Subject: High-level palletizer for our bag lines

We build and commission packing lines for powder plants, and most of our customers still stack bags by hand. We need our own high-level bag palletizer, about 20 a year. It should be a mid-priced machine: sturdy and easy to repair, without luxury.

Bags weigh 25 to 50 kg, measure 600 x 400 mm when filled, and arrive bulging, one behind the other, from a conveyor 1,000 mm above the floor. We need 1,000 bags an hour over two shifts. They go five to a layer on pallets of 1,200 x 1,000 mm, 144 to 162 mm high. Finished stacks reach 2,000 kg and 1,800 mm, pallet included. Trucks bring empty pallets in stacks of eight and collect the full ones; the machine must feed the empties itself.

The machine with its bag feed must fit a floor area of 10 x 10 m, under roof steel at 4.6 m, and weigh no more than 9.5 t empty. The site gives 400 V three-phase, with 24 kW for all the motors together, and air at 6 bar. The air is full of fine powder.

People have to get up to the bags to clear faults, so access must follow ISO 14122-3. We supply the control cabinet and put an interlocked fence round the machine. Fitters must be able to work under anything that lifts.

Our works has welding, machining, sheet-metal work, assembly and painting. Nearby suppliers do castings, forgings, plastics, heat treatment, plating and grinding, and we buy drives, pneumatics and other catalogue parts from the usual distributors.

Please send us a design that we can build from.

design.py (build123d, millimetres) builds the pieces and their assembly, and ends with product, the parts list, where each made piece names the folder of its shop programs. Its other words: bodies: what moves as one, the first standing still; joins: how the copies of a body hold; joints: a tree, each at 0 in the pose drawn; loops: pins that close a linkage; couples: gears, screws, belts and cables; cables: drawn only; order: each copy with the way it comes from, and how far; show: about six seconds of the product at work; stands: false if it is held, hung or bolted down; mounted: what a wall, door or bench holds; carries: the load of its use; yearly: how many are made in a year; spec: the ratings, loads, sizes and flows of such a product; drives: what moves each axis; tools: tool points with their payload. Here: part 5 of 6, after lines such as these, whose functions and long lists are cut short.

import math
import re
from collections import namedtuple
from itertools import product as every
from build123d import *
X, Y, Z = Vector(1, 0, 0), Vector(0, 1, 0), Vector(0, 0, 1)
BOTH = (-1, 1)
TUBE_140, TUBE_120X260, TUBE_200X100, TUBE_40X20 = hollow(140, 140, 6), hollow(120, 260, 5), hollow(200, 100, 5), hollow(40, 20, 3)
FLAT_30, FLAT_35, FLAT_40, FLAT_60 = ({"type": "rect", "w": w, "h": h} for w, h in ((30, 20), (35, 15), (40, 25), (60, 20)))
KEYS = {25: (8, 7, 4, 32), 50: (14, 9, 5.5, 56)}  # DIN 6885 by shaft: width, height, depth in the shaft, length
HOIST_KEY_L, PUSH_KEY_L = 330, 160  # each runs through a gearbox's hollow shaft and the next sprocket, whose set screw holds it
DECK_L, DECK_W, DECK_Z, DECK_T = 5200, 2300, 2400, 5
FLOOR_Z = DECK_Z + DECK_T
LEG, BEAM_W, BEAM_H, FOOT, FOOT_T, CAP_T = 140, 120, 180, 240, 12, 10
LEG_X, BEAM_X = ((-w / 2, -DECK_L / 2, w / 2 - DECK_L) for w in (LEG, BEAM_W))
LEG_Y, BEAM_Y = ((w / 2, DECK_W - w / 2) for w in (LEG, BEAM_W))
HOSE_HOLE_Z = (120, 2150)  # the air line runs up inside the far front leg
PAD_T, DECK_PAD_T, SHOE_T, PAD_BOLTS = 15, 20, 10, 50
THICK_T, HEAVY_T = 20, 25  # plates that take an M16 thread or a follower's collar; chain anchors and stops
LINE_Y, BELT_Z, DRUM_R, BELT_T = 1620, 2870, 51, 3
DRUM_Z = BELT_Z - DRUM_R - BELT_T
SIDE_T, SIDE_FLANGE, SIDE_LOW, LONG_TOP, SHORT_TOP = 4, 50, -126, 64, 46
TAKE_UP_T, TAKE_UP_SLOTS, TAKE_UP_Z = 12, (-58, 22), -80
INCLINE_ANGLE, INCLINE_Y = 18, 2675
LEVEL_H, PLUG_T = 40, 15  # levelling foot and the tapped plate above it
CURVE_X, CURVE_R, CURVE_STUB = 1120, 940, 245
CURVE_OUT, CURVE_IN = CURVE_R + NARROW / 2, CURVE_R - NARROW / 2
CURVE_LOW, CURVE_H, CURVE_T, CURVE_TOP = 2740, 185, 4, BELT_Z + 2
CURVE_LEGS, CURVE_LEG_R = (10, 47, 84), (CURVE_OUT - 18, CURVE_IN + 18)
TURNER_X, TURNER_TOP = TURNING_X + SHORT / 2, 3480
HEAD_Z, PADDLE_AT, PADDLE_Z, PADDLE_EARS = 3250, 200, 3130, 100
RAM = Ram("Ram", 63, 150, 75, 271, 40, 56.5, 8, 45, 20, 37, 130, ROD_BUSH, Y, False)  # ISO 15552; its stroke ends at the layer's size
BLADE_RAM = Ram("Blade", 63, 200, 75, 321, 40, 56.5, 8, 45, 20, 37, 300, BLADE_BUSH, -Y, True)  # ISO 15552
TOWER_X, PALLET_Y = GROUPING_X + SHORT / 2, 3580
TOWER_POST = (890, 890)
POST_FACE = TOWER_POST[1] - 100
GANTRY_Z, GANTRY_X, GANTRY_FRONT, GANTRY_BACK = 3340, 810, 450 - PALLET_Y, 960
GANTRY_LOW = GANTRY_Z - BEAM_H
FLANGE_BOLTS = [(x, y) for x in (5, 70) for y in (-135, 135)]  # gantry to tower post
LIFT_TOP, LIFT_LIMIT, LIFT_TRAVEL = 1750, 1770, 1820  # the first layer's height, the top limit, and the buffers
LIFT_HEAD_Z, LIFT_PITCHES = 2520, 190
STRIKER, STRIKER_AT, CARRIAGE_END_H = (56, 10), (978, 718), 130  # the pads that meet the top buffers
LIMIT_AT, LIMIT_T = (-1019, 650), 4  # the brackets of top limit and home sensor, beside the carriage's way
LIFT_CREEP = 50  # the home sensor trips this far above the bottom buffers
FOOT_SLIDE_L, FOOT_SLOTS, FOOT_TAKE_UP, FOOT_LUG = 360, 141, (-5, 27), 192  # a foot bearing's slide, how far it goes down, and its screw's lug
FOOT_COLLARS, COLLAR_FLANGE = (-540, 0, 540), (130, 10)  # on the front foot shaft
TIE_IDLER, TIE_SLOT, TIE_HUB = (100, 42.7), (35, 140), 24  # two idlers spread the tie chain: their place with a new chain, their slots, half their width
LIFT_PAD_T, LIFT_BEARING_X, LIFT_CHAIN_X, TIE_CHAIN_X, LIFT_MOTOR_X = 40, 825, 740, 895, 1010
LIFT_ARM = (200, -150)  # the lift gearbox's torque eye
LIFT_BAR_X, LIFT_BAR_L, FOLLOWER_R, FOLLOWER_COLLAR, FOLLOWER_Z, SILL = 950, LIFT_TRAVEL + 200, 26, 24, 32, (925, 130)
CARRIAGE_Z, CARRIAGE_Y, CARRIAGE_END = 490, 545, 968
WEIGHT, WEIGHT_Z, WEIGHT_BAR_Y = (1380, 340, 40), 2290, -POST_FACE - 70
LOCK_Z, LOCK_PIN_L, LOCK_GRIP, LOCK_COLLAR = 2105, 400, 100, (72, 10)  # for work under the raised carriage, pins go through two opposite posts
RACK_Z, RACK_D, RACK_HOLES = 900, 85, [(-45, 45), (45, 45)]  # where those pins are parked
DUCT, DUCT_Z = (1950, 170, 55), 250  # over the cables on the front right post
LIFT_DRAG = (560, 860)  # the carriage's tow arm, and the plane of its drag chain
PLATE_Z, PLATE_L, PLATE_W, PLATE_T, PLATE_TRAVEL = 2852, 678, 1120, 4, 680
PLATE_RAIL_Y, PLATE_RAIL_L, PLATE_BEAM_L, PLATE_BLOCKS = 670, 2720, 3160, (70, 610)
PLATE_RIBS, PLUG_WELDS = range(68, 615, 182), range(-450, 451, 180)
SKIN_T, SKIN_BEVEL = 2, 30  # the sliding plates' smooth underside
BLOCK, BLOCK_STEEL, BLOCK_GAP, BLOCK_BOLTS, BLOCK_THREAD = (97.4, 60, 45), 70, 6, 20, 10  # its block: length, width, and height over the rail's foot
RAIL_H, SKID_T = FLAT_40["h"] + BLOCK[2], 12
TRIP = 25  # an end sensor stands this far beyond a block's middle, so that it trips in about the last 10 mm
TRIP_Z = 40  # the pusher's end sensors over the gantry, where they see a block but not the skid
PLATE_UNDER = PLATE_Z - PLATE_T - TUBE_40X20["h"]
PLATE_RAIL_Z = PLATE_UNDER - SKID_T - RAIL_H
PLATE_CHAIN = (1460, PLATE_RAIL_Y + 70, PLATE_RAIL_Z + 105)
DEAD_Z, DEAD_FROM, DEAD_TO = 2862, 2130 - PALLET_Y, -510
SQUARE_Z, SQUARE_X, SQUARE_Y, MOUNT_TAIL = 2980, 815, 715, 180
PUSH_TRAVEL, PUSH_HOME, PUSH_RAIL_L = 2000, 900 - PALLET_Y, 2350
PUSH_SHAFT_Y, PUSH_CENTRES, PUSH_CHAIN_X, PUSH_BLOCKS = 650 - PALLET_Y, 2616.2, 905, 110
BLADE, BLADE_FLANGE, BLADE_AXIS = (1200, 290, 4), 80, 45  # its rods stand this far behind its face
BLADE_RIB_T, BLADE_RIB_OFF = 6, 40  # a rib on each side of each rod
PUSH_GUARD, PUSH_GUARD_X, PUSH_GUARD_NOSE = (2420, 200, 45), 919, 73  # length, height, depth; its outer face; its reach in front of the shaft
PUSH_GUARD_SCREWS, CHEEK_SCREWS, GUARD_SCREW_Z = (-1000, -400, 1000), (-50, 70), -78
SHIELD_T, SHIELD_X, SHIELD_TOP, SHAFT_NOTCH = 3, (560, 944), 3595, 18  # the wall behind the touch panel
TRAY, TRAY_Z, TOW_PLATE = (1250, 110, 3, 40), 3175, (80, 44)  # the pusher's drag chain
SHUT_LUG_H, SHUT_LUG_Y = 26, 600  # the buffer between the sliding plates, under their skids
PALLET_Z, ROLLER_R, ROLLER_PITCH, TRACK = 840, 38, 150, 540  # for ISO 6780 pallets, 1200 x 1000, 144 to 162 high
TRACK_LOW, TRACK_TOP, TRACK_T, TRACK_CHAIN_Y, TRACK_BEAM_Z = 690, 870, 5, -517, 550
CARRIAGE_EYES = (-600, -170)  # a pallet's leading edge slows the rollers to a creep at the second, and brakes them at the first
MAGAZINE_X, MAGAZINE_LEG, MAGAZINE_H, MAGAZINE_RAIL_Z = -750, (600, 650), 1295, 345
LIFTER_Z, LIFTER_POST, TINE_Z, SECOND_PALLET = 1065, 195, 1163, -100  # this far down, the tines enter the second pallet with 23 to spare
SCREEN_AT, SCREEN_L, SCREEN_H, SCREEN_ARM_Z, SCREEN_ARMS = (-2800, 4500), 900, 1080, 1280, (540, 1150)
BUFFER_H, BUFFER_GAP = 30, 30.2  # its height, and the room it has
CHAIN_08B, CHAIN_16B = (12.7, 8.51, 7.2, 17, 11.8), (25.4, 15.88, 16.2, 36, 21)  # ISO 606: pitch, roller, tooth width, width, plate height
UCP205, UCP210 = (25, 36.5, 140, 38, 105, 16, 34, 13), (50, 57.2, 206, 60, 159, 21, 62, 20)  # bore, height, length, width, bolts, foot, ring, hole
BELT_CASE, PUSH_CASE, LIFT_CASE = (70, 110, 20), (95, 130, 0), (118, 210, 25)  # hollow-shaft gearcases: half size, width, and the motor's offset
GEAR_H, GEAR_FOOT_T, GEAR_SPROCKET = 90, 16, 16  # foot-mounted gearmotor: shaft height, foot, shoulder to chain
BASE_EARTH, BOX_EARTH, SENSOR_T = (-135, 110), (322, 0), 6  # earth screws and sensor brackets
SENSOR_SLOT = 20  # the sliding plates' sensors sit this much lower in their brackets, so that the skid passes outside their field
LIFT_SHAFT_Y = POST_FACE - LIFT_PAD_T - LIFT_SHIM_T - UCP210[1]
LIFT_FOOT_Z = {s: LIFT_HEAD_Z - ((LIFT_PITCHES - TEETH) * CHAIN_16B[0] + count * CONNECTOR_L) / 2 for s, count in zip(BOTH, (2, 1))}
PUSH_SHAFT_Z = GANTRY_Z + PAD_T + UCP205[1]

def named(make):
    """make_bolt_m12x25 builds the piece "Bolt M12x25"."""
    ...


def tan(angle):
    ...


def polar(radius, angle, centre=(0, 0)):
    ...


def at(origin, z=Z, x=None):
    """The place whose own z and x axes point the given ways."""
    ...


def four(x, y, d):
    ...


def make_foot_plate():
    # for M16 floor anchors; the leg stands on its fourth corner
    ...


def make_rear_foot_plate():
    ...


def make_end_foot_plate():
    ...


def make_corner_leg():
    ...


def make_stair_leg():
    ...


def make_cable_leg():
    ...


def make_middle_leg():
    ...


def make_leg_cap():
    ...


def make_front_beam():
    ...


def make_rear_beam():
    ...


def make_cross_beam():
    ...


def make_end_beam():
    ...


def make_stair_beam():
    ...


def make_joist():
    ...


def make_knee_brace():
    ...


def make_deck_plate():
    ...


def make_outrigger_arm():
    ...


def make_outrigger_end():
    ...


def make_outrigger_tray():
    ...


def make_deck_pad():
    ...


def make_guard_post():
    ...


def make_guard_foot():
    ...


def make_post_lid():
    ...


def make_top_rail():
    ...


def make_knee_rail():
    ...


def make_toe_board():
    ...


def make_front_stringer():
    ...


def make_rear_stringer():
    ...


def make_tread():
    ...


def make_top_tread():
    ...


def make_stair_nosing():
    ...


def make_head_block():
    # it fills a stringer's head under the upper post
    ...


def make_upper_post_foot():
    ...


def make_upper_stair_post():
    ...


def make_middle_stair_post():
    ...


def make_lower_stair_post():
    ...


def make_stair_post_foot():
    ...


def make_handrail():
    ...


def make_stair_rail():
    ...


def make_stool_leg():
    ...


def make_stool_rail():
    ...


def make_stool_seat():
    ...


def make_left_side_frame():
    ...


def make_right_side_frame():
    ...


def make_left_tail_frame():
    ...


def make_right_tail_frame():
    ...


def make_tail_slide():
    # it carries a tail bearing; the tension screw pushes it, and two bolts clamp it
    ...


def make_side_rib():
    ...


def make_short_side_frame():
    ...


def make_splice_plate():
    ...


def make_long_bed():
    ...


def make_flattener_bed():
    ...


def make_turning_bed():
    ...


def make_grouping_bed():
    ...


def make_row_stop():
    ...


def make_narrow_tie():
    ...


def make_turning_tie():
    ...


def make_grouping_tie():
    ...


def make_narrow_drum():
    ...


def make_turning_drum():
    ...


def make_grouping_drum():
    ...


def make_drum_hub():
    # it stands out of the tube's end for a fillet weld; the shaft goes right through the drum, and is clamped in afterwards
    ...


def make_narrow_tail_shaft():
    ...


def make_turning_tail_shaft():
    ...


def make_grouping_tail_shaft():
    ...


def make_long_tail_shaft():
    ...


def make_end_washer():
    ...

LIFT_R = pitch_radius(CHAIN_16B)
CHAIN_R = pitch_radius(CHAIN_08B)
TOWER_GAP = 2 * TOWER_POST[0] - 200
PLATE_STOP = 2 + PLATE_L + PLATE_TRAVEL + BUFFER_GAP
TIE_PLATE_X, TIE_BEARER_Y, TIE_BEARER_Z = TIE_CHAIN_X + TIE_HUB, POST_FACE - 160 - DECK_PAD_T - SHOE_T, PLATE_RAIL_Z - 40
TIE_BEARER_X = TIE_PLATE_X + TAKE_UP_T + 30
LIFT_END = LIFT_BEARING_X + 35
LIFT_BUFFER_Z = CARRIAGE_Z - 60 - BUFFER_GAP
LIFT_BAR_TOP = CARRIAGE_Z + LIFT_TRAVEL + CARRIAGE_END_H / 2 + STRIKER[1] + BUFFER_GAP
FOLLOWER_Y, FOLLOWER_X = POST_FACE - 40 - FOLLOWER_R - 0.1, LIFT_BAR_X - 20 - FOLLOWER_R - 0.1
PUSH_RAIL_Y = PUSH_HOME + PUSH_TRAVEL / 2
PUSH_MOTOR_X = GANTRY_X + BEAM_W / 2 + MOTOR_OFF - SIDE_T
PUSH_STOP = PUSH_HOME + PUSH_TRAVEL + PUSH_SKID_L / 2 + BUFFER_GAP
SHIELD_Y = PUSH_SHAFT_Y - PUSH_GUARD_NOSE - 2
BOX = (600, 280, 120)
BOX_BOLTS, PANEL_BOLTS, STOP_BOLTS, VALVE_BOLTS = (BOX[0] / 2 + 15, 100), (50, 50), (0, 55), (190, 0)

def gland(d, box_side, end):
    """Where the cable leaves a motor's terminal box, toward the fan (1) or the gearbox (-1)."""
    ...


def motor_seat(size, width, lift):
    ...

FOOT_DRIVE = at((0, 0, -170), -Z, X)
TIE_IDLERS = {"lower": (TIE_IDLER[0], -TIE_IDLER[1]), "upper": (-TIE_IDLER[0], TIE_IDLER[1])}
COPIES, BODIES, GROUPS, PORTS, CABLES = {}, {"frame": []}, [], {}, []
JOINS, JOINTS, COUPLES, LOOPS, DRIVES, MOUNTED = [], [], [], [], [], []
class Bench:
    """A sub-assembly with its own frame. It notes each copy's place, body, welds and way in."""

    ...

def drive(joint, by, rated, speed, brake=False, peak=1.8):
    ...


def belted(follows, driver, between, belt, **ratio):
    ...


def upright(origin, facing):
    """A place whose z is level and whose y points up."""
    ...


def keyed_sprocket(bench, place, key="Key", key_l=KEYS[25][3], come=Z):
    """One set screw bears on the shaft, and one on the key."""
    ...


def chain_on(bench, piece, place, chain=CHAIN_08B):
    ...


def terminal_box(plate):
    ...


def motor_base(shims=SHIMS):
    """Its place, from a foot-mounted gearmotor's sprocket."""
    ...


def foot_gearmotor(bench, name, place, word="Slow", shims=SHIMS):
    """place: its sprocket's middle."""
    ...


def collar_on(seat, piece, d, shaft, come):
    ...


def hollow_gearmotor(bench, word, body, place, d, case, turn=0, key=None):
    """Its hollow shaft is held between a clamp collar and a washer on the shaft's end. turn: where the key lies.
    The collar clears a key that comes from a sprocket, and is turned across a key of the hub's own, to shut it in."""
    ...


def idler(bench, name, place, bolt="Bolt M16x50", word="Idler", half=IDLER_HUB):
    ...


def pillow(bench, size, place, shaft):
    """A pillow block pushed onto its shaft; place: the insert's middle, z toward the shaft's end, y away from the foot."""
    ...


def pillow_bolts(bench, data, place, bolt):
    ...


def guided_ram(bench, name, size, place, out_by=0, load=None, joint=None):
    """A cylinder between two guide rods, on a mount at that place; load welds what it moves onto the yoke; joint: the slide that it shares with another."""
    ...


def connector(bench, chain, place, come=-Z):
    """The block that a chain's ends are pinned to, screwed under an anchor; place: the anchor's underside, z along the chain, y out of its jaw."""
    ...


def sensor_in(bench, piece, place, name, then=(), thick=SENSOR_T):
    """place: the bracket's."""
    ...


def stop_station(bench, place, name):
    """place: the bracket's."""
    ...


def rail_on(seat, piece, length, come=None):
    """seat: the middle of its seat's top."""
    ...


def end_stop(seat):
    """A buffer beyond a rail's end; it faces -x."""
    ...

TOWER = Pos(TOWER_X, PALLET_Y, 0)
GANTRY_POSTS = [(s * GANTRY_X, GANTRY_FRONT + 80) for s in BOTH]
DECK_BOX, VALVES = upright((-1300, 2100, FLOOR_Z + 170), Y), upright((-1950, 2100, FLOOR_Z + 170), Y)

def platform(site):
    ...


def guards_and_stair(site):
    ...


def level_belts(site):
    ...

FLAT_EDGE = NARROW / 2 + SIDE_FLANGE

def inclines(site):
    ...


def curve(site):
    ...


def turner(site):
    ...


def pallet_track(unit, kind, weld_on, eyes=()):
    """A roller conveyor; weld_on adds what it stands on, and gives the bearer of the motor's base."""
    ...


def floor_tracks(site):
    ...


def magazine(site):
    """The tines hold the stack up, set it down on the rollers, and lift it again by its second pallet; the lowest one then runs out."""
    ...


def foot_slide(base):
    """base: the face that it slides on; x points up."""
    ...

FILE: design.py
def lift_shaft(frame, name, piece, s, z):
    """A shaft with its sprockets and pillow blocks, bolted to one tower frame. Gives the sprockets, left to right."""
    shaft = frame.aside("lift shaft", Pos(0, s * LIFT_SHAFT_Y, z))
    turning = shaft.within(body=shaft.joint(name, "hinge", (0, 0, 0), X))
    bar = turning.put(piece, at((0, 0, 0), X, Y * s))
    for x in FOOT_COLLARS * (z == LIFT_FOOT_Z[-1]):
        collar_on(turning.within(at((x, 0, 0), X, Y * s)), "Flanged collar", 50, bar, Z)

    def wheel(x, hub, come, key="Lift key", key_l=KEYS[50][3]):
        seat = turning.within(at((x, 0, 0), X * hub, Y * s))
        seat.put(key, Pos(0, 0, key_l / 2 - 12), X)
        name = seat.put("Lift sprocket", Pos(), Z * come)
        seat.put("Grub screw", at((0, 31, 30), Y))
        seat.put("Grub screw", at((34.5, 0, 30), X))
        return name

    wheels = [wheel(i * LIFT_CHAIN_X, -i, -1) for i in BOTH]
    blocks = [at((i * LIFT_BEARING_X, 0, 0), X * i, Z * i * s) for i in BOTH]
    for place in blocks:
        pillow(shaft, 50, place, name)
    if z == LIFT_HEAD_Z:
        wheels.append(wheel(TIE_CHAIN_X, 1, 1, *("Hoist key", HOIST_KEY_L) * (s > 0)))
    frame.several("Lift bearing shim", [(i * LIFT_BEARING_X, s * (POST_FACE - LIFT_PAD_T), z) for i in BOTH], -Y * s, Z)
    frame.fit(shaft, -Y * s)
    for place in blocks:
        pillow_bolts(frame.within(Pos(0, s * LIFT_SHAFT_Y, z)), UCP210, place, "Bolt M16x45" if z == LIFT_HEAD_Z else "Bolt M16x40")
    return wheels


LIFT_SENSOR = upright((*LIMIT_AT, CARRIAGE_Z - CARRIAGE_END_H / 2 + LIFT_CREEP), X)
PLATE_SENSORS = [upright((x, -PLATE_RAIL_Y - 66, PLATE_RAIL_Z + 60), Y) for x in (PLATE_BLOCKS[0] - TRIP, PLATE_BLOCKS[1] + PLATE_TRAVEL + TRIP)]
STACK_EYE = at((0, POST_FACE + SENSOR_T, PLATE_RAIL_Z - 105), -Y, -X)
TOP_SENSOR = upright((*LIMIT_AT, CARRIAGE_Z + CARRIAGE_END_H / 2 + LIFT_LIMIT), X)  # the carriage's end covers it from the limit to the buffers
PIN_RACK, OUTFEED_STOP = Pos(-TOWER_POST[0], TOWER_POST[1] + 100, RACK_Z), upright((-TOWER_POST[0] - 100, TOWER_POST[1], 1300), -X)
PIN_SENSORS = [PIN_RACK * at((x, RACK_D + SENSOR_T, PAD_T - 60), -Y, -X) for x, _ in RACK_HOLES]
# the moving and the fixed end of each drag chain
LIFT_TOW = (Vector(LIFT_DRAG[0] + 20 + TOW_PLATE[1] / 2, LIFT_DRAG[1], CARRIAGE_Z), Vector(POST_FACE - TOW_PLATE[1] / 2, LIFT_DRAG[1], CARRIAGE_Z + LIFT_TRAVEL / 2))
TRAY_X = GANTRY_X - BEAM_W / 2 - TRAY[1] / 2
PUSH_TOW = (Vector(TRAY_X, PUSH_HOME + 40, GANTRY_Z + RAIL_H + SKID_T - TOW_PLATE[1] / 2), Vector(TRAY_X, PUSH_RAIL_Y + 40, TRAY_Z + TRAY[2] + TOW_PLATE[1] / 2))


def counterweight(half):
    place = Vector(0, -LIFT_SHAFT_Y - LIFT_R, WEIGHT_Z)
    weight = half.aside("counterweight", Pos(place), half.joint("counterweight", "slide", place, Z, [-LIFT_TRAVEL, 0]))
    carrier = weight.put("Weight carrier", Pos(0, 0, -HEAVY_T))
    slabs = {s: weight.put("Weight slab", upright((0, 0, WEIGHT[1] / 2), Y * s), Z, [carrier]) for s in BOTH}
    for s, slab in slabs.items():
        weight.put("Half weight slab", upright((0, s * WEIGHT[2], WEIGHT[1] / 4), Y * s), Y * s, [slab])
    half.fit(weight, [Z * -(LIFT_TRAVEL + 60), Y * -500])
    for i in BOTH:
        half.within(Pos(place), weight.body).put("Weight shoe", at((0, 0, WEIGHT[1] - 30 - i * THICK_T / 2), Z * i, X * i), -X * i, [slabs[-1]])


def tower_frame(tower, s, word):
    """The front or rear half of the tower, with its two shafts and its plate rail."""
    half = tower.aside(f"{word} tower half")
    frame, (px, py) = half.aside("tower frame"), TOWER_POST
    beams = [frame.put("Cable beam" if s < 0 and z < DECK_Z else "Tower beam", at((100 - px, s * py, z), X), Z) for z in (160, DEAD_Z - PLATE_T - BEAM_W / 2)]
    turn = Rot(0, 0, 90 - 90 * s)
    posts, stops, bases = {}, [], []
    for i in BOTH:
        post = posts[i] = frame.put("Cable post" if s < 0 < i else "Tower post", Pos(i * px, s * py, FOOT_T), X * i, beams)
        MOUNTED.append(frame.put("Tower foot", at((i * px, s * py, 0), Z, -X * s), -Z, [post]))
        frame.put("Tower cap", at((i * px, s * py, GANTRY_LOW - PAD_T - THICK_T), Z, X * i), Z, [post])
        frame.put("Lift guide bar", Pos(i * LIFT_BAR_X, s * (POST_FACE - 20), LIFT_BAR_TOP - LIFT_BAR_L), -Y * s, [post])
        stops.append(at((i * STRIKER_AT[0], s * STRIKER_AT[1], LIFT_BAR_TOP), -Z))
        frame.put("Lift stop", at(stops[-1].position + Z * LIFT_PAD_T * (i == s), -Z * i * s, X * i), -Y * s, [post])
        if i < 0 < s:
            for place in (TOP_SENSOR, LIFT_SENSOR):
                frame.put("Limit bracket", place, -X, [post])
        base = at((i * LIFT_BEARING_X, s * POST_FACE, LIFT_FOOT_Z[s]), -Y * s, Z)
        bases.append(base * Pos(0, 0, LIFT_PAD_T - THICK_T))
        frame.put("Tension lug", bases[-1] * at((FOOT_LUG, 0, 0), X), -Y * s, [frame.put("Foot slide base", base, -Y * s, [post])])
        for x, z in [(LIFT_BEARING_X, LIFT_HEAD_Z)] + [SILL] * (s > 0):
            frame.put("Lift bearing pad", at((i * x, s * POST_FACE, z), -Y * s, Z), -Y * s, [post])
        if s < 0:
            frame.put("Weight guide bar", Pos(i * (TOWER_GAP - FLAT_30["w"]) / 2, WEIGHT_BAR_Y, WEIGHT_Z - LIFT_TRAVEL - 45), -Y, [post])
            sill = frame.put("Tower sill", at((i * SILL[0], -POST_FACE, SILL[1]), Y), Y, [post])
            frame.put("Sill flange", at((i * SILL[0], POST_FACE - LIFT_PAD_T, SILL[1]), -Y, Z), Y, [sill])
            for j in BOTH:
                stops.append(Pos(i * SILL[0], j * CARRIAGE_Y, LIFT_BUFFER_Z))
                frame.put("Stay plug", stops[-1] * Pos(0, 0, -PLUG_T), Z, [frame.put("Buffer post", Pos(i * SILL[0], j * CARRIAGE_Y, SILL[1] + 40), Z, [sill])])
    bearer = frame.put("Plate rail beam", turn * at((-PLATE_BEAM_L / 2, POST_FACE - 80, PLATE_RAIL_Z - 40), X, Z), -Y * s, posts.values())
    frame.put("Plate rail seat", upright((-PLATE_RAIL_L / 2, s * PLATE_RAIL_Y, PLATE_RAIL_Z + FLAT_40["h"] / 2), X), Z, [bearer])
    frame.put("Deck pad", upright((TIE_BEARER_X, s * (TIE_BEARER_Y + SHOE_T), TIE_BEARER_Z), Y * s), -Y * s, [bearer])
    if s > 0:
        frame.put("Lift torque pad", at((px + 100, LIFT_SHAFT_Y + LIFT_ARM[0], LIFT_HEAD_Z + LIFT_ARM[1]), X), X, [posts[1]])
        frame.put("Motor base", upright(PLATE_CHAIN, -Y) * motor_base(0), Z, [bearer])
        frame.put("Idler lug", upright((-PLATE_CHAIN[0], PLATE_CHAIN[1] + 15 + THICK_T, PLATE_CHAIN[2]), -Y), Z, [bearer])
        frame.put("Tow plate", at(LIFT_TOW[1], Z, Y), -X, [posts[1]])
        frame.put("Stop bracket", OUTFEED_STOP, -X, [posts[-1]])
        rack = frame.put("Pin rack", PIN_RACK, Y, [posts[-1]])
        for place in PIN_SENSORS:
            frame.put("Sensor bracket", place, Y, [rack])
    else:
        frame.put("Cable duct", at((px + 100 + DUCT[2], -py, DUCT_Z + DUCT[0] / 2), -X, Z), X, [posts[1]])
        bearers = [frame.put("Dead plate bearer", at((x, -py - BEAM_W / 2, DEAD_Z - PLATE_T - 30), -Y), -Y, beams[1:]) for x in (-550, 0, 550)]
        frame.put("Dead plate", Pos(0, 0, DEAD_Z - PLATE_T), Z, bearers + beams[1:])
    for place in PLATE_SENSORS if s < 0 else [STACK_EYE]:
        frame.put("Sensor bracket", place, Y * s, [bearer])
    half.fit(frame, Z)
    for place in stops:
        half.put("Buffer", place)
    for base in bases:
        foot_slide(half.within(base))
    if s < 0:
        counterweight(half)
    head = lift_shaft(half, f"{word} head shaft", "Lift drive shaft" if s > 0 else "Lift head shaft", s, LIFT_HEAD_Z)
    foot = lift_shaft(half, f"{word} foot shaft", "Lift foot shaft", s, LIFT_FOOT_Z[s])
    rail_on(half.within(turn * Pos(0, PLATE_RAIL_Y, PLATE_RAIL_Z + FLAT_40["h"])), "Plate rail", PLATE_RAIL_L, -Y)
    if s < 0:
        for place in PLATE_SENSORS:
            sensor_in(half, "Proximity sensor", place * Pos(0, -SENSOR_SLOT), "plate ends", [Z * 40, X * 100, Y * 400])
    else:
        sensor_in(half, "Photo eye", STACK_EYE, "stack eye")
        sensor_in(half, "Proximity sensor", TOP_SENSOR, "lift top", thick=LIMIT_T)
        sensor_in(half, "Proximity sensor", LIFT_SENSOR, "lift home", thick=LIMIT_T)
        stop_station(half, OUTFEED_STOP, "outfeed stop")
        for place, spot in zip(PIN_SENSORS, RACK_HOLES):
            sensor_in(half, "Proximity sensor", place, "pins parked")
            pin = half.aside("lock pin", PIN_RACK * Pos(*spot, PAD_T))
            collar = pin.put("Lock collar", Pos(), Z * LOCK_GRIP, [pin.put("Lock pin", Pos(0, 0, LOCK_GRIP - LOCK_PIN_L))])
            half.fit(pin, Z)
            JOINS.append([collar, rack, "rests"])
    return half, head, foot


def carriage(tower):
    """The lift's carriage, with its roller conveyor."""
    unit = tower.aside("carriage", body=tower.joint("lift", "slide", (0, 0, PALLET_Z), Z, [0, LIFT_TRAVEL]))

    def weld_on(frame, reach):
        ties = [frame.put("Carriage tie", at((x, 40 - CARRIAGE_Y, CARRIAGE_Z), Y, X), Z) for x in (-reach, reach)]
        stubs = {}
        for s in BOTH:
            beam = frame.put("Carriage beam", at((-CARRIAGE_END, s * CARRIAGE_Y, CARRIAGE_Z), X, Y), Y * s, ties)
            stubs[s] = [frame.put("Track stub", Pos(x, s * (TRACK + 20), TRACK_BEAM_Z), Z, [beam]) for x in (-reach, reach)]
            for i in BOTH:
                end = frame.put("Carriage end", upright((i * (CARRIAGE_END + THICK_T / 2) - s * THICK_T / 2, 0, CARRIAGE_Z), X * s), X * i, [beam])
                frame.put("Striker pad", Pos(i * STRIKER_AT[0], s * STRIKER_AT[1], CARRIAGE_Z + CARRIAGE_END_H / 2), Z, [end])
                web = frame.put("Follower web", at((i * (LIFT_END + 2), 0, CARRIAGE_Z - FOLLOWER_Z), X * i, Y * s), Y * s, [beam])
                frame.put("Follower plate", at((0, s * (POST_FACE - 42 - THICK_T), CARRIAGE_Z - FOLLOWER_Z), Y * s, X * i), Y * s, [web])
                place = at((i * LIFT_CHAIN_X, s * LIFT_SHAFT_Y + LIFT_R, CARRIAGE_Z - 20 - HEAVY_T * (i != s)), -Z * i * s, Y * s)
                anchor = frame.put("Rear lift anchor" if s > 0 else "Front lift anchor", place, Y * s, [beam])
                if s > 0:
                    frame.put("Anchor rib", upright((i * (LIFT_CHAIN_X - 42) - PAD_T / 2, CARRIAGE_Y + 40, CARRIAGE_Z - 20), X), Y, [beam, anchor])
        frame.put("Tow plate", at(LIFT_TOW[0], Z, Y), X, [frame.put("Tow arm", at((LIFT_DRAG[0], CARRIAGE_Y + 40, CARRIAGE_Z), Y), Y, [beam])])
        return stubs, ties[0]

    pallet_track(unit, "carriage", weld_on, CARRIAGE_EYES)
    for i, s in every(BOTH, BOTH):
        for place in (at((i * CARRIAGE_END, s * FOLLOWER_Y, CARRIAGE_Z + FOLLOWER_Z), -X * i), at((i * FOLLOWER_X, s * (POST_FACE - 42), CARRIAGE_Z - FOLLOWER_Z), Y * s)):
            unit.put("Cam follower", place)
            unit.put("Follower nut", place * at((0, 0, -THICK_T), -Z))
    tower.fit(unit, Y)


def tie_drive(tower, front, rear):
    """The chain between the head shafts' sprockets. Its pull reverses as a stack grows, so each run has a rigid idler."""
    bridge, wheels = tower.aside("tie bridge"), {}
    bearer = bridge.put("Tie bearer", at((TIE_BEARER_X, -TIE_BEARER_Y, TIE_BEARER_Z), Y))
    bridge.put("Tie idler plate", at((TIE_PLATE_X, 0, LIFT_HEAD_Z), X, Z), -X, [bearer])
    feet = [upright((TIE_BEARER_X, s * TIE_BEARER_Y, TIE_BEARER_Z), -Y * s) for s in BOTH]
    for s, foot in zip(BOTH, feet):
        bridge.put("Conveyor foot", foot * Pos(0, 0, -SHOE_T), Y * s, [bearer])
    tower.fit(bridge, Z)
    for foot in feet:
        tower.within(foot).several("Bolt M12x25", [(k * PAD_BOLTS, 0, 0) for k in BOTH], Z)
    for word, (y, z) in TIE_IDLERS.items():
        wheels[word] = idler(tower, f"{word} tie idler", upright((TIE_CHAIN_X, y, LIFT_HEAD_Z + z), -X), "Bolt M16x80", "Tie idler", TIE_HUB)
        tower.put("Nut M16", at((TIE_PLATE_X + TAKE_UP_T, y, LIFT_HEAD_Z + z), X))
    chain = chain_on(tower, "Tie chain", upright((TIE_CHAIN_X, 0, LIFT_HEAD_Z), X), CHAIN_16B)
    belted("front head shaft", "rear head shaft", [front, rear], chain, ratio=1)
    for word, wheel in wheels.items():
        belted(f"{word} tie idler", "rear head shaft", [wheel, rear], chain)


def tower_and_lift(site):
    tower = site.within(TOWER)
    front, front_head, front_foot = tower_frame(tower, -1, "front")
    tower.fit(front, Y)
    carriage(tower)
    rear, rear_head, rear_foot = tower_frame(tower, 1, "rear")
    tower.fit(rear, Y)
    tower.several("Bolt M16x30", [(i * SILL[0], POST_FACE - LIFT_PAD_T - SHOE_T, SILL[1] + k * UCP210[4] / 2) for i, k in every(BOTH, BOTH)], -Y)
    chains = {(s, i): chain_on(tower, "Lift chain" if s > 0 else "Front lift chain", upright((i * LIFT_CHAIN_X, s * LIFT_SHAFT_Y, 0), X), CHAIN_16B) for s, i in every(BOTH, BOTH)}
    hung = [("lift", s * LIFT_SHAFT_Y + LIFT_R, CARRIAGE_Z - 20) for s in BOTH] + [("counterweight", -LIFT_SHAFT_Y - LIFT_R, WEIGHT_Z)]
    pulled = {}
    for i, (body, y, z) in every(BOTH, hung):
        pulled[body] = connector(tower.within(body=body), CHAIN_16B, at((i * LIFT_CHAIN_X, y, z - HEAVY_T), Z, -Y * i), Y * -45)
    belted("rear head shaft", "lift", [rear_head[1], pulled["lift"]], chains[1, 1], ratio=math.degrees(1 / LIFT_R))
    tie_drive(tower, front_head[2], rear_head[2])
    belted("rear foot shaft", "rear head shaft", [rear_foot[0], rear_head[0]], chains[1, -1], ratio=1)
    belted("front foot shaft", "front head shaft", [front_foot[0], front_head[0]], chains[-1, -1], ratio=1)
    belted("counterweight", "front head shaft", [pulled["counterweight"], front_head[1]], chains[-1, 1], ratio=-math.radians(LIFT_R))
    gear = at((LIFT_MOTOR_X, LIFT_SHAFT_Y, LIFT_HEAD_Z), X, -Y)
    drive("lift", hollow_gearmotor(tower, "Lift", "rear head shaft", gear, 50, LIFT_CASE, 180), 24000, 290, True)
    for name, y in (("lift", 20), ("lift encoder", -20)):
        tower.port(name, gear * Pos(0, y, 0) * motor_seat(*LIFT_CASE) * gland(260, 90, -1), 100)
    tower.put("Bolt M16x30", gear * Pos(-LIFT_ARM[0], -LIFT_ARM[1], 12))
    for i, name in ((1, "plates"), (-1, "left plate")):
        slide = tower.within(Rot(0, 0, 90 - 90 * i), tower.joint(name, "slide", (0, 0, PLATE_Z), X * i, [0, PLATE_TRAVEL]))
        plate, low = slide.aside("sliding plate"), PLATE_RAIL_Z + RAIL_H
        sheet = plate.put("Sliding plate", Pos(0, 0, PLATE_Z - PLATE_T))
        ribs = [plate.put("Plate rib", at((x, -PLATE_W / 2 - 40, PLATE_UNDER + TUBE_40X20["h"] / 2), Y), -Z, [sheet]) for x in PLATE_RIBS]
        plate.put("Plate skin", Pos(0, 0, PLATE_UNDER - SKIN_T), -Z, [*ribs, sheet])
        skids = {s: plate.put("Plate skid", at((0, s * PLATE_RAIL_Y, low + SKID_T * (s < 0)), Z * s, X), -Z, ribs) for s in BOTH}
        grip = upright((PLATE_L / 2, i * PLATE_CHAIN[1], PLATE_CHAIN[2]), X * i)
        plate.put("Upper chain finger" if i > 0 else "Lower chain finger", grip, Z, [skids[i]])
        shut = Vector(BUFFER_GAP / 2, i * SHUT_LUG_Y, low - SHUT_LUG_H)
        plate.put("Shut lug", upright(shut, X), -Z, [skids[i]])
        if i > 0:
            plate.put("Buffer", at(shut, -X))
        pulled[name] = connector(plate, CHAIN_08B, grip * at((0, i * CHAIN_R, 0), Z, -Y))
        seats = [(x, s * PLATE_RAIL_Y) for x, s in every(PLATE_BLOCKS, BOTH)]
        for x, y in seats:
            plate.put("Rail block", Pos(x, y, PLATE_RAIL_Z + FLAT_40["h"]), -Z)
        plate.several("Screw M8x20", [(x + u, y + v, z) for x, y in seats for u, v, z in four(BLOCK_BOLTS, BLOCK_BOLTS, low + SKID_T)], Z)
        slide.fit(plate, X * PLATE_BEAM_L / 2)
    for i, s in every(BOTH, BOTH):
        end_stop(tower.within(at((i * PLATE_STOP, s * PLATE_RAIL_Y, PLATE_RAIL_Z), Z, X * i)))
    pinion = foot_gearmotor(tower, "plate motor", upright(PLATE_CHAIN, -Y), "Plate", shims=0)
    DRIVES[-1].update(joint="plates", rated=2020, peak=3640, speed=710)
    tower.port("plate encoder", upright(PLATE_CHAIN, -Y) * Pos(0, 25, -GEAR_SPROCKET) * FOOT_DRIVE * gland(160, 0, 1), 80)
    wheel = idler(tower, "plate idler", upright((-PLATE_CHAIN[0], *PLATE_CHAIN[1:]), -Y))
    chain = chain_on(tower, "Plate chain", upright((0, *PLATE_CHAIN[1:]), -Y))
    belted("plate motor", "plates", [pinion, pulled["plates"]], chain, ratio=-math.degrees(1 / CHAIN_R))
    belted("plate idler", "plate motor", [wheel, pinion], chain)
    belted("left plate", "plate motor", [pulled["left plate"], pinion], chain, ratio=-math.radians(CHAIN_R))


SQUARING = {"right squaring": upright((SQUARE_X, 0, SQUARE_Z), -X), "left squaring": upright((-SQUARE_X, 0, SQUARE_Z), X), "rear squaring": upright((0, SQUARE_Y, SQUARE_Z), -Y)}
PANEL = upright((GANTRY_X - 30, GANTRY_FRONT - 30, GANTRY_Z + 130), X)
STOP = upright((GANTRY_X + BEAM_W / 2, GANTRY_FRONT + 45, GANTRY_Z - BEAM_H / 2), X)  # right under the panel


def blade(head, yoke):
    sheet = head.put("Pusher blade", at((0, -BLADE_AXIS, BLADE[1] / 2), Y, X), Z, [yoke])
    for i, j in every(BOTH, BOTH):
        head.put("Blade rib", at((i * BLADE_RAM.guides + j * BLADE_RIB_OFF - BLADE_RIB_T / 2, BLADE[2] - BLADE_AXIS, BLADE[1] / 2), X, Y), Y * 100, [sheet])

def gantry(site):
    tower = site.within(TOWER)
    unit = tower.aside("gantry")
    frame, edge = unit.aside("gantry frame"), GANTRY_X + BEAM_W / 2
    ties = [frame.put("Gantry tie", at((BEAM_W / 2 - GANTRY_X, y, GANTRY_Z - BEAM_H / 2), X, Y), Z) for y in (GANTRY_FRONT + BEAM_W / 2, SQUARE_Y - 5)]
    beams, guards = {}, {s: upright((s * PUSH_GUARD_X, PUSH_SHAFT_Y - PUSH_GUARD_NOSE + PUSH_GUARD[0] / 2, PUSH_SHAFT_Z), -X * s) for s in BOTH}
    stops = [upright((s * (GANTRY_X - BEAM_W / 2 - 25), PUSH_HOME - BEAM_W / 2 - BUFFER_GAP - HEAVY_T, GANTRY_Z + 120), Y) for s in BOTH]
    home = upright((BEAM_W - edge + SENSOR_T, stops[0].position.Y - 20, GANTRY_Z + TRIP_Z), -X)
    out = upright((-edge - SENSOR_T, PUSH_HOME + PUSH_TRAVEL + PUSH_BLOCKS + TRIP, GANTRY_Z + TRIP_Z), X)
    for s, (x, y), stop in zip(BOTH, GANTRY_POSTS, stops):
        beam = beams[s] = frame.put("Gantry beam", at((x, GANTRY_FRONT, GANTRY_Z - BEAM_H / 2), Y, -X), X * s, ties)
        capital = frame.put("Gantry capital", Pos(x, y, GANTRY_LOW - SHOE_T), -Z, [beam])
        post = frame.put("Gantry post", Pos(x, y, FLOOR_Z + DECK_PAD_T + SHOE_T), -Z, [capital])
        frame.put("Gantry foot", Pos(x, y, FLOOR_Z + DECK_PAD_T), -Z, [post])
        for j, end in zip(BOTH, (GANTRY_FRONT, GANTRY_BACK)):
            frame.put("Gantry lid", upright((x, end, GANTRY_Z - BEAM_H / 2), Y * j), Y * j, [beam])
            frame.put("Gantry flange", at((s * TOWER_POST[0], j * TOWER_POST[1], GANTRY_LOW - PAD_T), Z, X * s), -Z, [beam])
        frame.put("Pusher rail seat", upright((x, PUSH_RAIL_Y - PUSH_RAIL_L / 2, GANTRY_Z + FLAT_40["h"] / 2), Y), Z, [beam])
        frame.put("Pusher bearing pad", at((x, PUSH_SHAFT_Y, GANTRY_Z), Z, Y), Z, [beam])
        frame.put("Idler lug", upright((s * edge, PUSH_SHAFT_Y + PUSH_CENTRES, PUSH_SHAFT_Z), X * s), X * s, [beam])
        for along in PUSH_GUARD_SCREWS:
            frame.put("Pusher guard boss", guards[s] * at((along, GUARD_SCREW_Z, PUSH_GUARD_X - edge), -Z), X * s, [beam])
        frame.put("Buffer lug", stop, Z * 200, [beam])
        if s < 0:
            frame.put("Sensor bracket", home, X, [beam])
            frame.put("Sensor bracket", out, -X, [beam])
    frame.put("Torque stud", at((edge, PUSH_SHAFT_Y, PUSH_SHAFT_Z - 140), X), X, [beams[1]])
    frame.put("Panel bracket", PANEL, Z, [beams[1]])
    frame.put("Stop bracket", STOP, X, [beams[1]])
    frame.put("Panel shield", upright((0, SHIELD_Y, GANTRY_Z), -Y), Z, [beams[1]])
    frame.put("Guard end", upright((0, SHIELD_Y - SHIELD_T, PUSH_SHAFT_Z), Y), -X, [beams[-1]])
    trough = frame.put("Drag tray", at((TRAY_X, PUSH_RAIL_Y + TRAY[0] / 2, TRAY_Z), Z, Y), -X, [beams[1]])
    frame.put("Tow plate", upright(PUSH_TOW[1], -Y), Z, [trough])
    for place, beam in zip(SQUARING.values(), (beams[1], beams[-1], ties[1])):
        frame.put("Ram mount", place, -Z, [beam])
    unit.fit(frame, Z)
    for name, place in SQUARING.items():
        guided_ram(unit, name, RAM, place, 0, lambda head, yoke: head.put("Squaring plate", at((0, 0, 4), -Z, X), Z, [yoke]))
    sensor_in(unit, "Proximity sensor", home, "pusher home")
    sensor_in(unit, "Proximity sensor", out, "pusher out")
    for s, stop in zip(BOTH, stops):
        unit.put("Buffer", stop * Pos(0, 0, HEAVY_T))
        rail_on(unit.within(at((s * GANTRY_X, PUSH_RAIL_Y, GANTRY_Z + FLAT_40["h"]), Z, Y)), "Pusher rail", PUSH_RAIL_L)
    car = unit.aside("pusher", Pos(0, PUSH_HOME, 0), unit.joint("pusher", "slide", (0, PUSH_HOME, GANTRY_Z + RAIL_H), Y, [0, PUSH_TRAVEL]))
    top, pulled = GANTRY_Z + RAIL_H + SKID_T, {}
    middle = top + TUBE_120X260["h"] / 2
    beam = car.put("Pusher beam", at((-GANTRY_X - 40, 0, middle), X, Y))
    car.put("Pusher rib", upright((0, -TUBE_120X260["w"] / 2, middle), -Y), -Y, [beam])
    mount = at((0, 135, top), -Z, X)
    car.put("Blade mount", mount, -Z, [beam])
    car.put("Tow plate", upright(PUSH_TOW[0] - Y * PUSH_HOME, -Y), -Z, [beam])
    for s in BOTH:
        skid = car.put("Pusher skid", Pos(s * GANTRY_X, 0, top - SKID_T), -Z, [beam])
        grip = upright((s * PUSH_CHAIN_X, s * PAD_T / 2 - PUSH_BLOCKS, PUSH_SHAFT_Z), -Y * s)
        car.put("Pusher finger", grip, Z, [skid])
        pulled[s] = connector(car, CHAIN_08B, grip * at((0, CHAIN_R, 0), Z, -Y))
        car.put("Pusher lid", upright((s * (GANTRY_X + 40), 0, middle), X * s), X * s, [beam])
    seats = four(GANTRY_X, PUSH_BLOCKS, GANTRY_Z + FLAT_40["h"])
    for seat in seats:
        car.put("Rail block", at(seat, Z, Y), -Z)
    car.several("Screw M8x20", [(x + u, y + v, z) for x, y, _ in seats for u, v, z in four(BLOCK_BOLTS, BLOCK_BOLTS, top)], Z)
    guided_ram(car, "blade", BLADE_RAM, mount, BLADE_RAM.stroke, blade)
    unit.fit(car, [Y * PUSH_RAIL_L, Z * 1000])
    shaft = unit.aside("pusher shaft", Pos(0, PUSH_SHAFT_Y, PUSH_SHAFT_Z))
    turning = shaft.within(body=shaft.joint("pusher shaft", "hinge", (0, 0, 0), X))
    turning.put("Pusher shaft", at((0, 0, 0), X, Y))
    wheels = {}
    for s in BOTH:
        pillow(shaft, 25, upright((s * GANTRY_X, 0, 0), X * s), turning.body)
        wheels[s] = keyed_sprocket(turning, at((s * PUSH_CHAIN_X, 0, 0), -X * s, Y), *("Pusher key", PUSH_KEY_L) * (s > 0), come=-Z)
    unit.fit(shaft, Z)
    for s, word in zip(BOTH, ("left", "right")):
        pillow_bolts(unit, UCP205, upright((s * GANTRY_X, PUSH_SHAFT_Y, PUSH_SHAFT_Z), X * s), "Bolt M10x30")
        end_stop(unit.within(at((s * GANTRY_X, PUSH_STOP, GANTRY_Z), Z, Y)))
        wheel = idler(unit, f"{word} pusher idler", upright((s * PUSH_CHAIN_X, PUSH_SHAFT_Y + PUSH_CENTRES, PUSH_SHAFT_Z), X * s))
        chain = chain_on(unit, "Pusher chain", upright((s * PUSH_CHAIN_X, PUSH_SHAFT_Y, PUSH_SHAFT_Z), X))
        belted(f"{word} pusher idler", turning.body, [wheel, wheels[s]], chain)
        unit.put("Guard cheek", upright((s * (edge + SHIELD_T / 2) - SHIELD_T / 2, PUSH_SHAFT_Y, PUSH_SHAFT_Z), X), Z * 150)
        unit.several("Screw M6x8", [(s * (edge + SHIELD_T), PUSH_SHAFT_Y + y, PUSH_SHAFT_Z + GUARD_SCREW_Z) for y in CHEEK_SCREWS], X * s)
        unit.put("Pusher guard", guards[s], X * s * 200)
        unit.within(guards[s]).several("Screw M6x12", [(along, GUARD_SCREW_Z, 0) for along in PUSH_GUARD_SCREWS], -Z)
    belted(turning.body, "pusher", [wheels[1], pulled[1]], chain, ratio=-math.degrees(1 / CHAIN_R))
    gear = at((PUSH_MOTOR_X, PUSH_SHAFT_Y, PUSH_SHAFT_Z), X, Z)
    drive("pusher", hollow_gearmotor(unit, "Pusher", turning.body, gear, 25, PUSH_CASE, -90), 1730, 800, True)
    for name, turn in (("pusher", 8), ("pusher encoder", -8)):
        unit.port(name, gear * motor_seat(*PUSH_CASE) * gland(165, 150 + turn, -1), 50)
    unit.put("Bolt M12x35", gear * Pos(-140, 0, 12))
    JOINS.append([*unit.unit("Touch panel", "Touch screen", "frame", PANEL * Pos(0, 0, 8), Z), "glue"])
    unit.port("panel", PANEL * at((-20, -125, 45), -Y))
    unit.within(PANEL).several("Screw M6x16", four(*PANEL_BOLTS, 0), -Z)
    stop_station(unit, STOP, "panel stop")
    tower.fit(unit, Z)
    tower.several("Bolt M12x25", [(x, y + k * 88, FLOOR_Z + DECK_PAD_T + SHOE_T) for (x, y), k in every(GANTRY_POSTS, BOTH)], Z)
    tower.several("Bolt M16x35", [(i * (TOWER_POST[0] + x), j * TOWER_POST[1] + y, GANTRY_LOW) for i, j, (x, y) in every(BOTH, BOTH, FLANGE_BOLTS)], Z)


FLOOR_BOX = upright((SCREEN_AT[0] + SCREEN_L / 2, SCREEN_AT[1] - 25, 700), Y)  # the cabinet's trunk cable ends here


def screen(site):
    frame = site.aside("screen", Pos(*SCREEN_AT, 0))
    sheet = frame.put("Screen sheet", upright((0, -25, 0), -Y))
    posts = [frame.put("Screen post", Pos(x, 0, SHOE_T), Y, [sheet]) for x in (0, SCREEN_L)]
    for x, post in zip((0, SCREEN_L), posts):
        MOUNTED.append(frame.put("Conveyor foot", at((x, 0, 0), Z, Y), -Z, [post]))
    for z in (100, SCREEN_H - 40):
        frame.put("Screen rail", at((25, 0, z), X), Y, posts)
    arm = posts[0]
    for piece, length, way in zip(("Screen arm", "Screen return"), SCREEN_ARMS, (X, -Y)):
        place = at(Vector(155, 0, SCREEN_ARM_Z) - way * length, way, X - Y - way)
        arm = frame.put(piece, place, Z, [arm])
        frame.put("Magazine lid", place * Rot(180, 0, 0), weld=[arm])
    frame.put("Box plate", frame.base.inverse() * FLOOR_BOX, Y, [sheet])
    site.fit(frame, Y)
    terminal_box(site.within(FLOOR_BOX))


# ---------------------------------------------------------------- cables and hoses

DRAG, POWER, MOTOR, MULTICORE, SIGNAL, HOSE, EARTH = 36, 16, 11, 9, 5, 8, 4  # diameters
SAME = None  # a corner keeps this coordinate of the corner before it
BIGHT = "bight"  # between two corners: the free loop of a drag chain
ON_FLOOR, ON_DECK = 9, FLOOR_Z + 7
POWER_GLANDS, SIGNAL_GLANDS = range(100, 281, 30), range(-282, 55, 24)  # along a terminal box, on either side of its partition
DECK_GLANDS, FLOOR_GLANDS = ({True: every(rows, POWER_GLANDS), False: every(rows, SIGNAL_GLANDS)} for rows in ((32, 64, 96), (66, 98)))


def cable(d, *corners, finish="black rubber"):
    """A cable with rounded corners. A corner is a point on the frame, or (body, point)."""
    runs, last, through = [[]], None, []
    for corner in corners:
        if corner is BIGHT:
            runs.append([])
            continue
        body, point = corner if len(corner) == 2 else ("frame", corner)
        last = [last[k] if v is SAME else v for k, v in enumerate(point)]
        runs[-1].append((body, Vector(last)))
    for spots in runs:
        for k, ((first, a), (second, b)) in enumerate(zip(spots, spots[1:])):
            way, bend = (b - a).normalized(), min(4 * d, 0.48 * (b - a).length)
            for body, point in ((first, a + way * bend * (k > 0)), (second, b - way * bend * (k < len(spots) - 2))):
                through.append([body, [round(v, 1) for v in point], [round(v, 4) for v in way]])
    CABLES.append({"d": d, "finish": finish, "through": through})


def deck_gland(d):
    """The next free gland on top of the deck box."""
    y, x = next(DECK_GLANDS[d >= MOTOR])
    return DECK_BOX.position + Vector(x, y, BOX[1] / 2)


def to_deck_box(d, *corners):
    """A cable that has reached the deck goes on under the infeed belt, and over the back of the box."""
    end = deck_gland(d)
    lane = LINE_Y + (end.X - DECK_BOX.position.X) * 0.8
    cable(d, *corners, (SAME, lane, SAME), (end.X, SAME, SAME), (SAME, end.Y - 130, SAME), (SAME, SAME, end.Z + 90), (SAME, end.Y, SAME), tuple(end))


def to_floor_box(d, *corners):
    """A cable that has reached the floor goes on to the next free gland under the floor box."""
    y, x = next(FLOOR_GLANDS[d >= MOTOR])
    end = FLOOR_BOX.position + Vector(x, y, -BOX[1] / 2)
    cable(d, *corners, (end.X, SAME, SAME), (SAME, end.Y, SAME), tuple(end))


def beside(corners, step):
    """The same way, moved by a step."""
    return [c if c is BIGHT else (c[0], c[1] + step) if len(c) == 2 else [v if v is SAME else v + more for v, more in zip(c, step)] for c in corners]


def hoses(name, valve, *corners, step=Vector(HOSE, HOSE, HOSE)):
    """Both hoses of a cylinder, side by side, to its valve."""
    for k, port in enumerate(PORTS[name]):
        inlet = (VALVES * Pos(30 * valve - 152, 40 * k - 20, 88)).position
        cable(HOSE, *port, *beside(corners, step * k), (inlet.X, SAME, SAME), (SAME, SAME, inlet.Z), tuple(inlet), finish="black plastic")


def drag_chain(tower, body, ends, way):
    """A plastic drag chain, 25 x 38 inside, radius 75, that leaves both its tow plates that way. Gives the corners for the lines inside it."""
    def corners(behind):
        return [*[tower.within(body=body).spot(ends[0] + way * k) for k in (-behind, 60)], BIGHT, *[tower.spot(ends[1] + way * k) for k in (60, -behind)]]

    cable(DRAG, *corners(0), finish="black plastic")  # drawn round, without its links and end brackets
    return corners(90)


DOWN, FLOOR = (SAME, SAME, ON_DECK), (SAME, SAME, ON_FLOOR)
POST_X, REAR_Y, SLOPE_X = TOWER_X + TOWER_POST[0] + 115, PALLET_Y + TOWER_POST[1], CURVE_X + CURVE_R - FLAT_EDGE - 15
CURVE_WAY = [(*polar(CURVE_IN - 60, a - 90, (CURVE_X, LINE_Y + CURVE_R)), CURVE_LOW - 15) for a in reversed(CURVE_LEGS)] + [(640, 2000, SAME), DOWN, (-900, SAME, SAME)]


def under_slope(y):
    return (SLOPE_X, y, DRUM_Z + SIDE_LOW - (y - INCLINE_Y) * tan(INCLINE_ANGLE))


UP_SLOPE = [under_slope(INCLINE_Y + 150), *CURVE_WAY]


def deck_wiring(site):
    turner_way = [(SAME, SAME, TURNER_TOP + 25), (TURNER_X + 220, LINE_Y + 300, SAME), (SAME, LINE_Y + 540, SAME)]
    runs = [("infeed belt", MOTOR, DOWN), ("turning belt", MOTOR, DOWN), ("grouping belt", MOTOR, DOWN), ("bag eyes", SIGNAL, DOWN), ("panel stop", SIGNAL, DOWN, (POST_X + 30, SAME, SAME)),
            ("turner", MOTOR, *turner_way, DOWN), ("turner encoder", SIGNAL, *turner_way, DOWN), ("panel", SIGNAL, DOWN, (POST_X + 20, SAME, SAME)),
            ("pusher", MOTOR, (SAME, 840, SAME), DOWN), ("pusher encoder", SIGNAL, (SAME, 840, SAME), DOWN),
            ("plate ends", SIGNAL, (SAME, SAME, 2700), (SAME, DECK_W - 100, 2500), DOWN), ("pusher out", SIGNAL, (SAME, SAME, GANTRY_LOW + 90), (SAME, DECK_W - 100, SAME), DOWN),
            ("pusher home", SIGNAL, (SAME, SAME, GANTRY_LOW), (TOWER_X - GANTRY_X + 80, 680, GANTRY_LOW - 100), DOWN),
            ("curve", MOTOR, (1560, 2060, SAME), (1250, 2060, CURVE_LOW - 15), *CURVE_WAY[3:]), ("upper incline", MOTOR, (SLOPE_X - 60, SAME, SAME), *UP_SLOPE),
            ("lower incline", MOTOR, (SLOPE_X - 60, SAME, SAME), under_slope(5800), *CURVE_WAY), ("flattener belt", MOTOR, (SAME, 6700, 1150), (SLOPE_X, SAME, 1250), under_slope(6200), *UP_SLOPE),
            ("feed stop", SIGNAL, under_slope(7450), *UP_SLOPE)]
    for name, d, *way in runs:
        for port in PORTS[name]:
            to_deck_box(d, *port, *way)
    for d, z in ((MULTICORE, 35), (SIGNAL, -35)):  # the valves, and the dump valve
        cable(d, tuple(DECK_BOX.position + Vector(-BOX[0] / 2, 30, z)), (VALVES.position.X + 175, SAME, SAME))


def floor_wiring(site):
    tower = site.within(TOWER)
    lift = tower.within(body="lift")
    drag = [lift.spot((LIFT_TOW[0].X, 620, CARRIAGE_Z + 90)), *drag_chain(tower, "lift", LIFT_TOW, -Z), (SAME, REAR_Y + 130, SAME), FLOOR, (SAME, REAR_Y + 220, SAME)]
    under_rollers = [lift.spot(p) for p in ((-300, -624, 600), (-300, 620, 600))]
    runs = [("lift", POWER, (SAME, SAME, 2250), (POST_X, REAR_Y - 60, 2150), FLOOR), ("lift encoder", SIGNAL, (SAME, SAME, 2250), (POST_X, REAR_Y - 45, 2150), FLOOR),
            ("plate motor", MOTOR, (SAME, SAME, 2600), (POST_X, REAR_Y - 80, 2100), FLOOR), ("plate encoder", SIGNAL, (SAME, SAME, 2580), (POST_X, REAR_Y - 92, 2080), FLOOR),
            ("carriage track", MOTOR, lift.spot((-420, 620, 650)), *drag), ("carriage eyes", SIGNAL, *under_rollers, *beside(drag, Y * 12)),
            ("outfeed track", MOTOR, (SAME, REAR_Y - 270, SAME), (TOWER_X - 1100, SAME, SAME), FLOOR, (SAME, REAR_Y + 240, SAME)), ("magazine track", MOTOR, (SAME, REAR_Y - 120, SAME), FLOOR),
            ("lift home", SIGNAL, FLOOR, (SAME, REAR_Y + 285, SAME)), ("lift top", SIGNAL, (SAME, REAR_Y + 80, SAME), (TOWER_X - 1000, SAME, SAME), FLOOR, (SAME, REAR_Y + 265, SAME)),
            ("outfeed stop", SIGNAL, FLOOR, (SAME, REAR_Y + 275, SAME)), ("pins parked", SIGNAL, FLOOR),
            ("stack eye", SIGNAL, (TOWER_X + 775, REAR_Y + 100, SAME), FLOOR, (SAME, REAR_Y + 200, SAME)),
            ("magazine eyes", SIGNAL, (SAME, SAME, TRACK_LOW - 10), (POST_X + 220, SAME, SAME), (SAME, SAME, TRACK_BEAM_Z - 70), (SAME, REAR_Y - 100, SAME), FLOOR),
            ("outfeed eyes", SIGNAL, (SAME, SAME, TRACK_BEAM_Z - 70), (TOWER_X - 1110, SAME, SAME), (SAME, REAR_Y - 280, SAME), FLOOR, (SAME, REAR_Y + 255, SAME)),
            ("stack low", SIGNAL, (MAGAZINE_X - 700, SAME, SAME), FLOOR, (SAME, REAR_Y - 100, SAME)), ("magazine stop", SIGNAL, (SAME, SAME, 100), (MAGAZINE_X - 720, SAME, ON_FLOOR))]
    for name, d, *way in runs:
        for port in PORTS[name]:
            to_floor_box(d, *port, *way)
    # between the boxes: nine motor cables in one bundle; two multicores, two encoder cables, Ethernet and the stop circuit in another, 100 mm away
    for sizes, apart in (([MOTOR] * 9, 0), ([MULTICORE] * 2 + [SIGNAL] * 4, 100)):
        for k, d in enumerate(sizes):
            u, v, start = 13 * (k % 3), 13 * (k // 3) + apart, deck_gland(d)
            to_floor_box(d, tuple(start), (SAME, SAME, start.Z + 110), (SAME, DECK_W + 10 + u, SAME), (SAME, SAME, DECK_Z - 140 + v), (POST_X - 3 + u, SAME, SAME),
                         (SAME, PALLET_Y - TOWER_POST[1] - 60 + v, SAME), (SAME, SAME, 70 + v), (SAME, REAR_Y - 280 + v, SAME), (POST_X + 280, SAME, ON_FLOOR + u))


def air_lines(site):
    """Each cylinder's hoses, and beside them the lead of its two switches."""
    tower, lane, beam_x, beam_z = site.within(TOWER), (SAME, DECK_W - 55, SAME), GANTRY_X + BEAM_W / 2 + 20, GANTRY_LOW + 40
    regulator = (VALVES * Pos(165, 0, 68)).position
    cable(POWER, (LEG_X[2] + 140, LEG_Y[0], 30), (SAME, SAME, HOSE_HOLE_Z[0]), (LEG_X[2], SAME, SAME), (SAME, SAME, HOSE_HOLE_Z[1]), (-DECK_L - 30, SAME, SAME), (SAME, 400, DECK_Z - 60),
          (SAME, regulator.Y, SAME), (SAME, SAME, FLOOR_Z + 25), (regulator.X - 150, SAME, SAME), (SAME, SAME, regulator.Z), tuple(regulator))

    def switches(name):
        return PORTS[f"{name} switches"][0]

    squaring = (("right", 0, [(TOWER_X + beam_x, PALLET_Y - 200, beam_z)]), ("left", 0, [(TOWER_X - beam_x, PALLET_Y - 200, beam_z)]),
                ("rear", 1, [(TOWER_X + 300, REAR_Y + 220, SAME), (TOWER_X + beam_x, SAME, beam_z + 20)]))
    for word, valve, way in squaring:
        hoses(f"{word} squaring", valve, *way, lane, DOWN)
        to_deck_box(SIGNAL, *switches(f"{word} squaring"), (SAME, SAME, SQUARE_Z + 110), *beside(way, Z * 20), lane, DOWN, (TOWER_X + (-700 if word == "left" else 700), SAME, SAME))
    car = site.within(TOWER * Pos(0, PUSH_HOME, GANTRY_Z), "pusher")
    way = [*[car.spot(p) for p in ((150, 260, 250), (560, 260, 250), (630, 100, 60), (630, -50, 60))], *drag_chain(tower, "pusher", PUSH_TOW, Y), (SAME, SAME, TRAY_Z - 50), (TOWER_X + TRAY_X + 45, *lane[1:]), DOWN]
    hoses("blade", 2, *way, step=X * 10)
    to_deck_box(SIGNAL, *switches("blade"), car.spot((-65, 260, 340)), *beside(way, X * -10))
    head = site.within(Pos(TURNER_X, LINE_Y, HEAD_Z), "turner")
    for name, start in (("rear paddle", 0), ("front paddle", 180)):
        coil = [head.within(body="frame").spot((*polar(175, a), 70 + a / 8)) for a in range(start + 45, 496, 45)]
        way = [head.spot((*polar(175, start), 50)), *coil, (TURNER_X - 220, LINE_Y + 400, SAME)]
        hoses(name, 3, *way, lane, DOWN)
        round_barrel = [head.within(Rot(0, 0, start)).spot((x, -86, -105)) for x in (19, 175)]
        to_deck_box(SIGNAL, *switches(name), *round_barrel, *beside(way, Z * -HOSE), lane, DOWN)
    for word, way in (("right", [(SLOPE_X + 2 * FLAT_EDGE + 130, 6100, 2750), (SLOPE_X - 60, SAME, SAME)]), ("left", [(SLOPE_X - 45, 6000, 2380)])):
        hoses(f"{word} flattener", 4, *way, under_slope(5750), *UP_SLOPE, lane)
        to_deck_box(SIGNAL, *switches(f"{word} flattener"), (SAME, 6300, 2720), *beside(way, Z * -HOSE), under_slope(5750), *UP_SLOPE)
    up_leg = [(LEG_X[0], SAME, SAME), (SAME, DECK_W + 10, SAME), DOWN, (LEG_X[0] - 200, *lane[1:])]
    for word, s in (("rear", 1), ("front", -1)):
        low = (MAGAZINE_X + 560, PALLET_Y + s * (MAGAZINE_LEG[1] + 150), MAGAZINE_RAIL_Z + 70)
        hoses(f"{word} lifter", 5, low, *up_leg)
        side = site.within(Pos(MAGAZINE_X, PALLET_Y, 0) * Rot(0, 0, 90 - 90 * s))

        def hanging(hand):
            """Down beside the fork's cylinder, below the truck's forks, to the foot of the lifter."""
            moving = [side.within(body="lifter").spot((hand * x, y, TINE_Z - z)) for x, y, z in ((95, 640, 76), (240, 640, 76), (240, 640, 160))]
            return moving + [side.spot((hand * 240, y, z)) for y, z in ((640, 560), (780, 480))]

        hoses(f"{word} fork", 6, *hanging(-1), low, *up_leg)
        to_box = [(MAGAZINE_X - 710, SAME, SAME), FLOOR, (SAME, REAR_Y + 160, SAME)]
        to_floor_box(SIGNAL, *switches(f"{word} fork"), *hanging(1), *to_box)
        to_floor_box(SIGNAL, *switches(f"{word} lifter"), side.spot((-85, 770, 480)), *to_box)


SITE = Bench("site")
for stage in (platform, tower_and_lift, level_belts, turner, gantry, curve, inclines, floor_tracks, magazine, screen, guards_and_stair, deck_wiring, air_lines, floor_wiring):
    stage(SITE)


BAG_KG, LAYER_BAGS, STACK_KG = 50, 5, 2000
FEED = ("lower incline", "flattener belt", "upper incline", "curve", "infeed belt")
PADDLES, FORKS = ((f"front {word}", f"rear {word}") for word in ("paddle", "fork"))


def copies(make):
    piece = make()
    return [place * piece for place in COPIES[named(make)]]


if __name__ == "__main__":
    assembly = Compound(children=[
        *copies(make_foot_plate),  # Foot plate
        *copies(make_rear_foot_plate),  # Rear foot plate
        *copies(make_end_foot_plate),  # End foot plate
        *copies(make_corner_leg),  # Corner leg
        *copies(make_stair_leg),  # Stair leg
        *copies(make_cable_leg),  # Cable leg
        *copies(make_middle_leg),  # Middle leg
        *copies(make_leg_cap),  # Leg cap
        *copies(make_front_beam),  # Front beam
        *copies(make_rear_beam),  # Rear beam
        *copies(make_cross_beam),  # Cross beam
        *copies(make_end_beam),  # End beam
        *copies(make_stair_beam),  # Stair beam
        *copies(make_joist),  # Joist
        *copies(make_knee_brace),  # Knee brace
        *copies(make_deck_plate),  # Deck plate
        *copies(make_outrigger_arm),  # Outrigger arm
        *copies(make_outrigger_end),  # Outrigger end
        *copies(make_outrigger_tray),  # Outrigger tray
        *copies(make_deck_pad),  # Deck pad
        *copies(make_guard_post),  # Guard post
        *copies(make_guard_foot),  # Guard foot
        *copies(make_post_lid),  # Post lid
        *copies(make_top_rail),  # Top rail
        *copies(make_knee_rail),  # Knee rail
        *copies(make_toe_board),  # Toe board
        *copies(make_front_stringer),  # Front stringer
        *copies(make_rear_stringer),  # Rear stringer
        *copies(make_tread),  # Tread
        *copies(make_top_tread),  # Top tread
        *copies(make_stair_nosing),  # Stair nosing
        *copies(make_head_block),  # Head block
        *copies(make_upper_post_foot),  # Upper post foot
        *copies(make_upper_stair_post),  # Upper stair post
        *copies(make_middle_stair_post),  # Middle stair post
        *copies(make_lower_stair_post),  # Lower stair post
        *copies(make_stair_post_foot),  # Stair post foot
        *copies(make_handrail),  # Handrail
        *copies(make_stair_rail),  # Stair rail
        *copies(make_stool_leg),  # Stool leg
        *copies(make_stool_rail),  # Stool rail
        *copies(make_stool_seat),  # Stool seat
        *copies(make_left_side_frame),  # Left side frame
        *copies(make_right_side_frame),  # Right side frame
        *copies(make_left_tail_frame),  # Left tail frame
        *copies(make_right_tail_frame),  # Right tail frame
        *copies(make_tail_slide),  # Tail slide
        *copies(make_side_rib),  # Side rib
        *copies(make_short_side_frame),  # Short side frame
        *copies(make_splice_plate),  # Splice plate
        *copies(make_long_bed),  # Long bed
        *copies(make_flattener_bed),  # Flattener bed
        *copies(make_turning_bed),  # Turning bed
        *copies(make_grouping_bed),  # Grouping bed
        *copies(make_row_stop),  # Row stop
        *copies(make_narrow_tie),  # Narrow tie
        *copies(make_turning_tie),  # Turning tie
        *copies(make_grouping_tie),  # Grouping tie
        *copies(make_narrow_drum),  # Narrow drum
        *copies(make_turning_drum),  # Turning drum
        *copies(make_grouping_drum),  # Grouping drum
        *copies(make_drum_hub),  # Drum hub
        *copies(make_narrow_tail_shaft),  # Narrow tail shaft
        *copies(make_turning_tail_shaft),  # Turning tail shaft
        *copies(make_grouping_tail_shaft),  # Grouping tail shaft
        *copies(make_long_tail_shaft),  # Long tail shaft
        *copies(make_end_washer),  # End washer
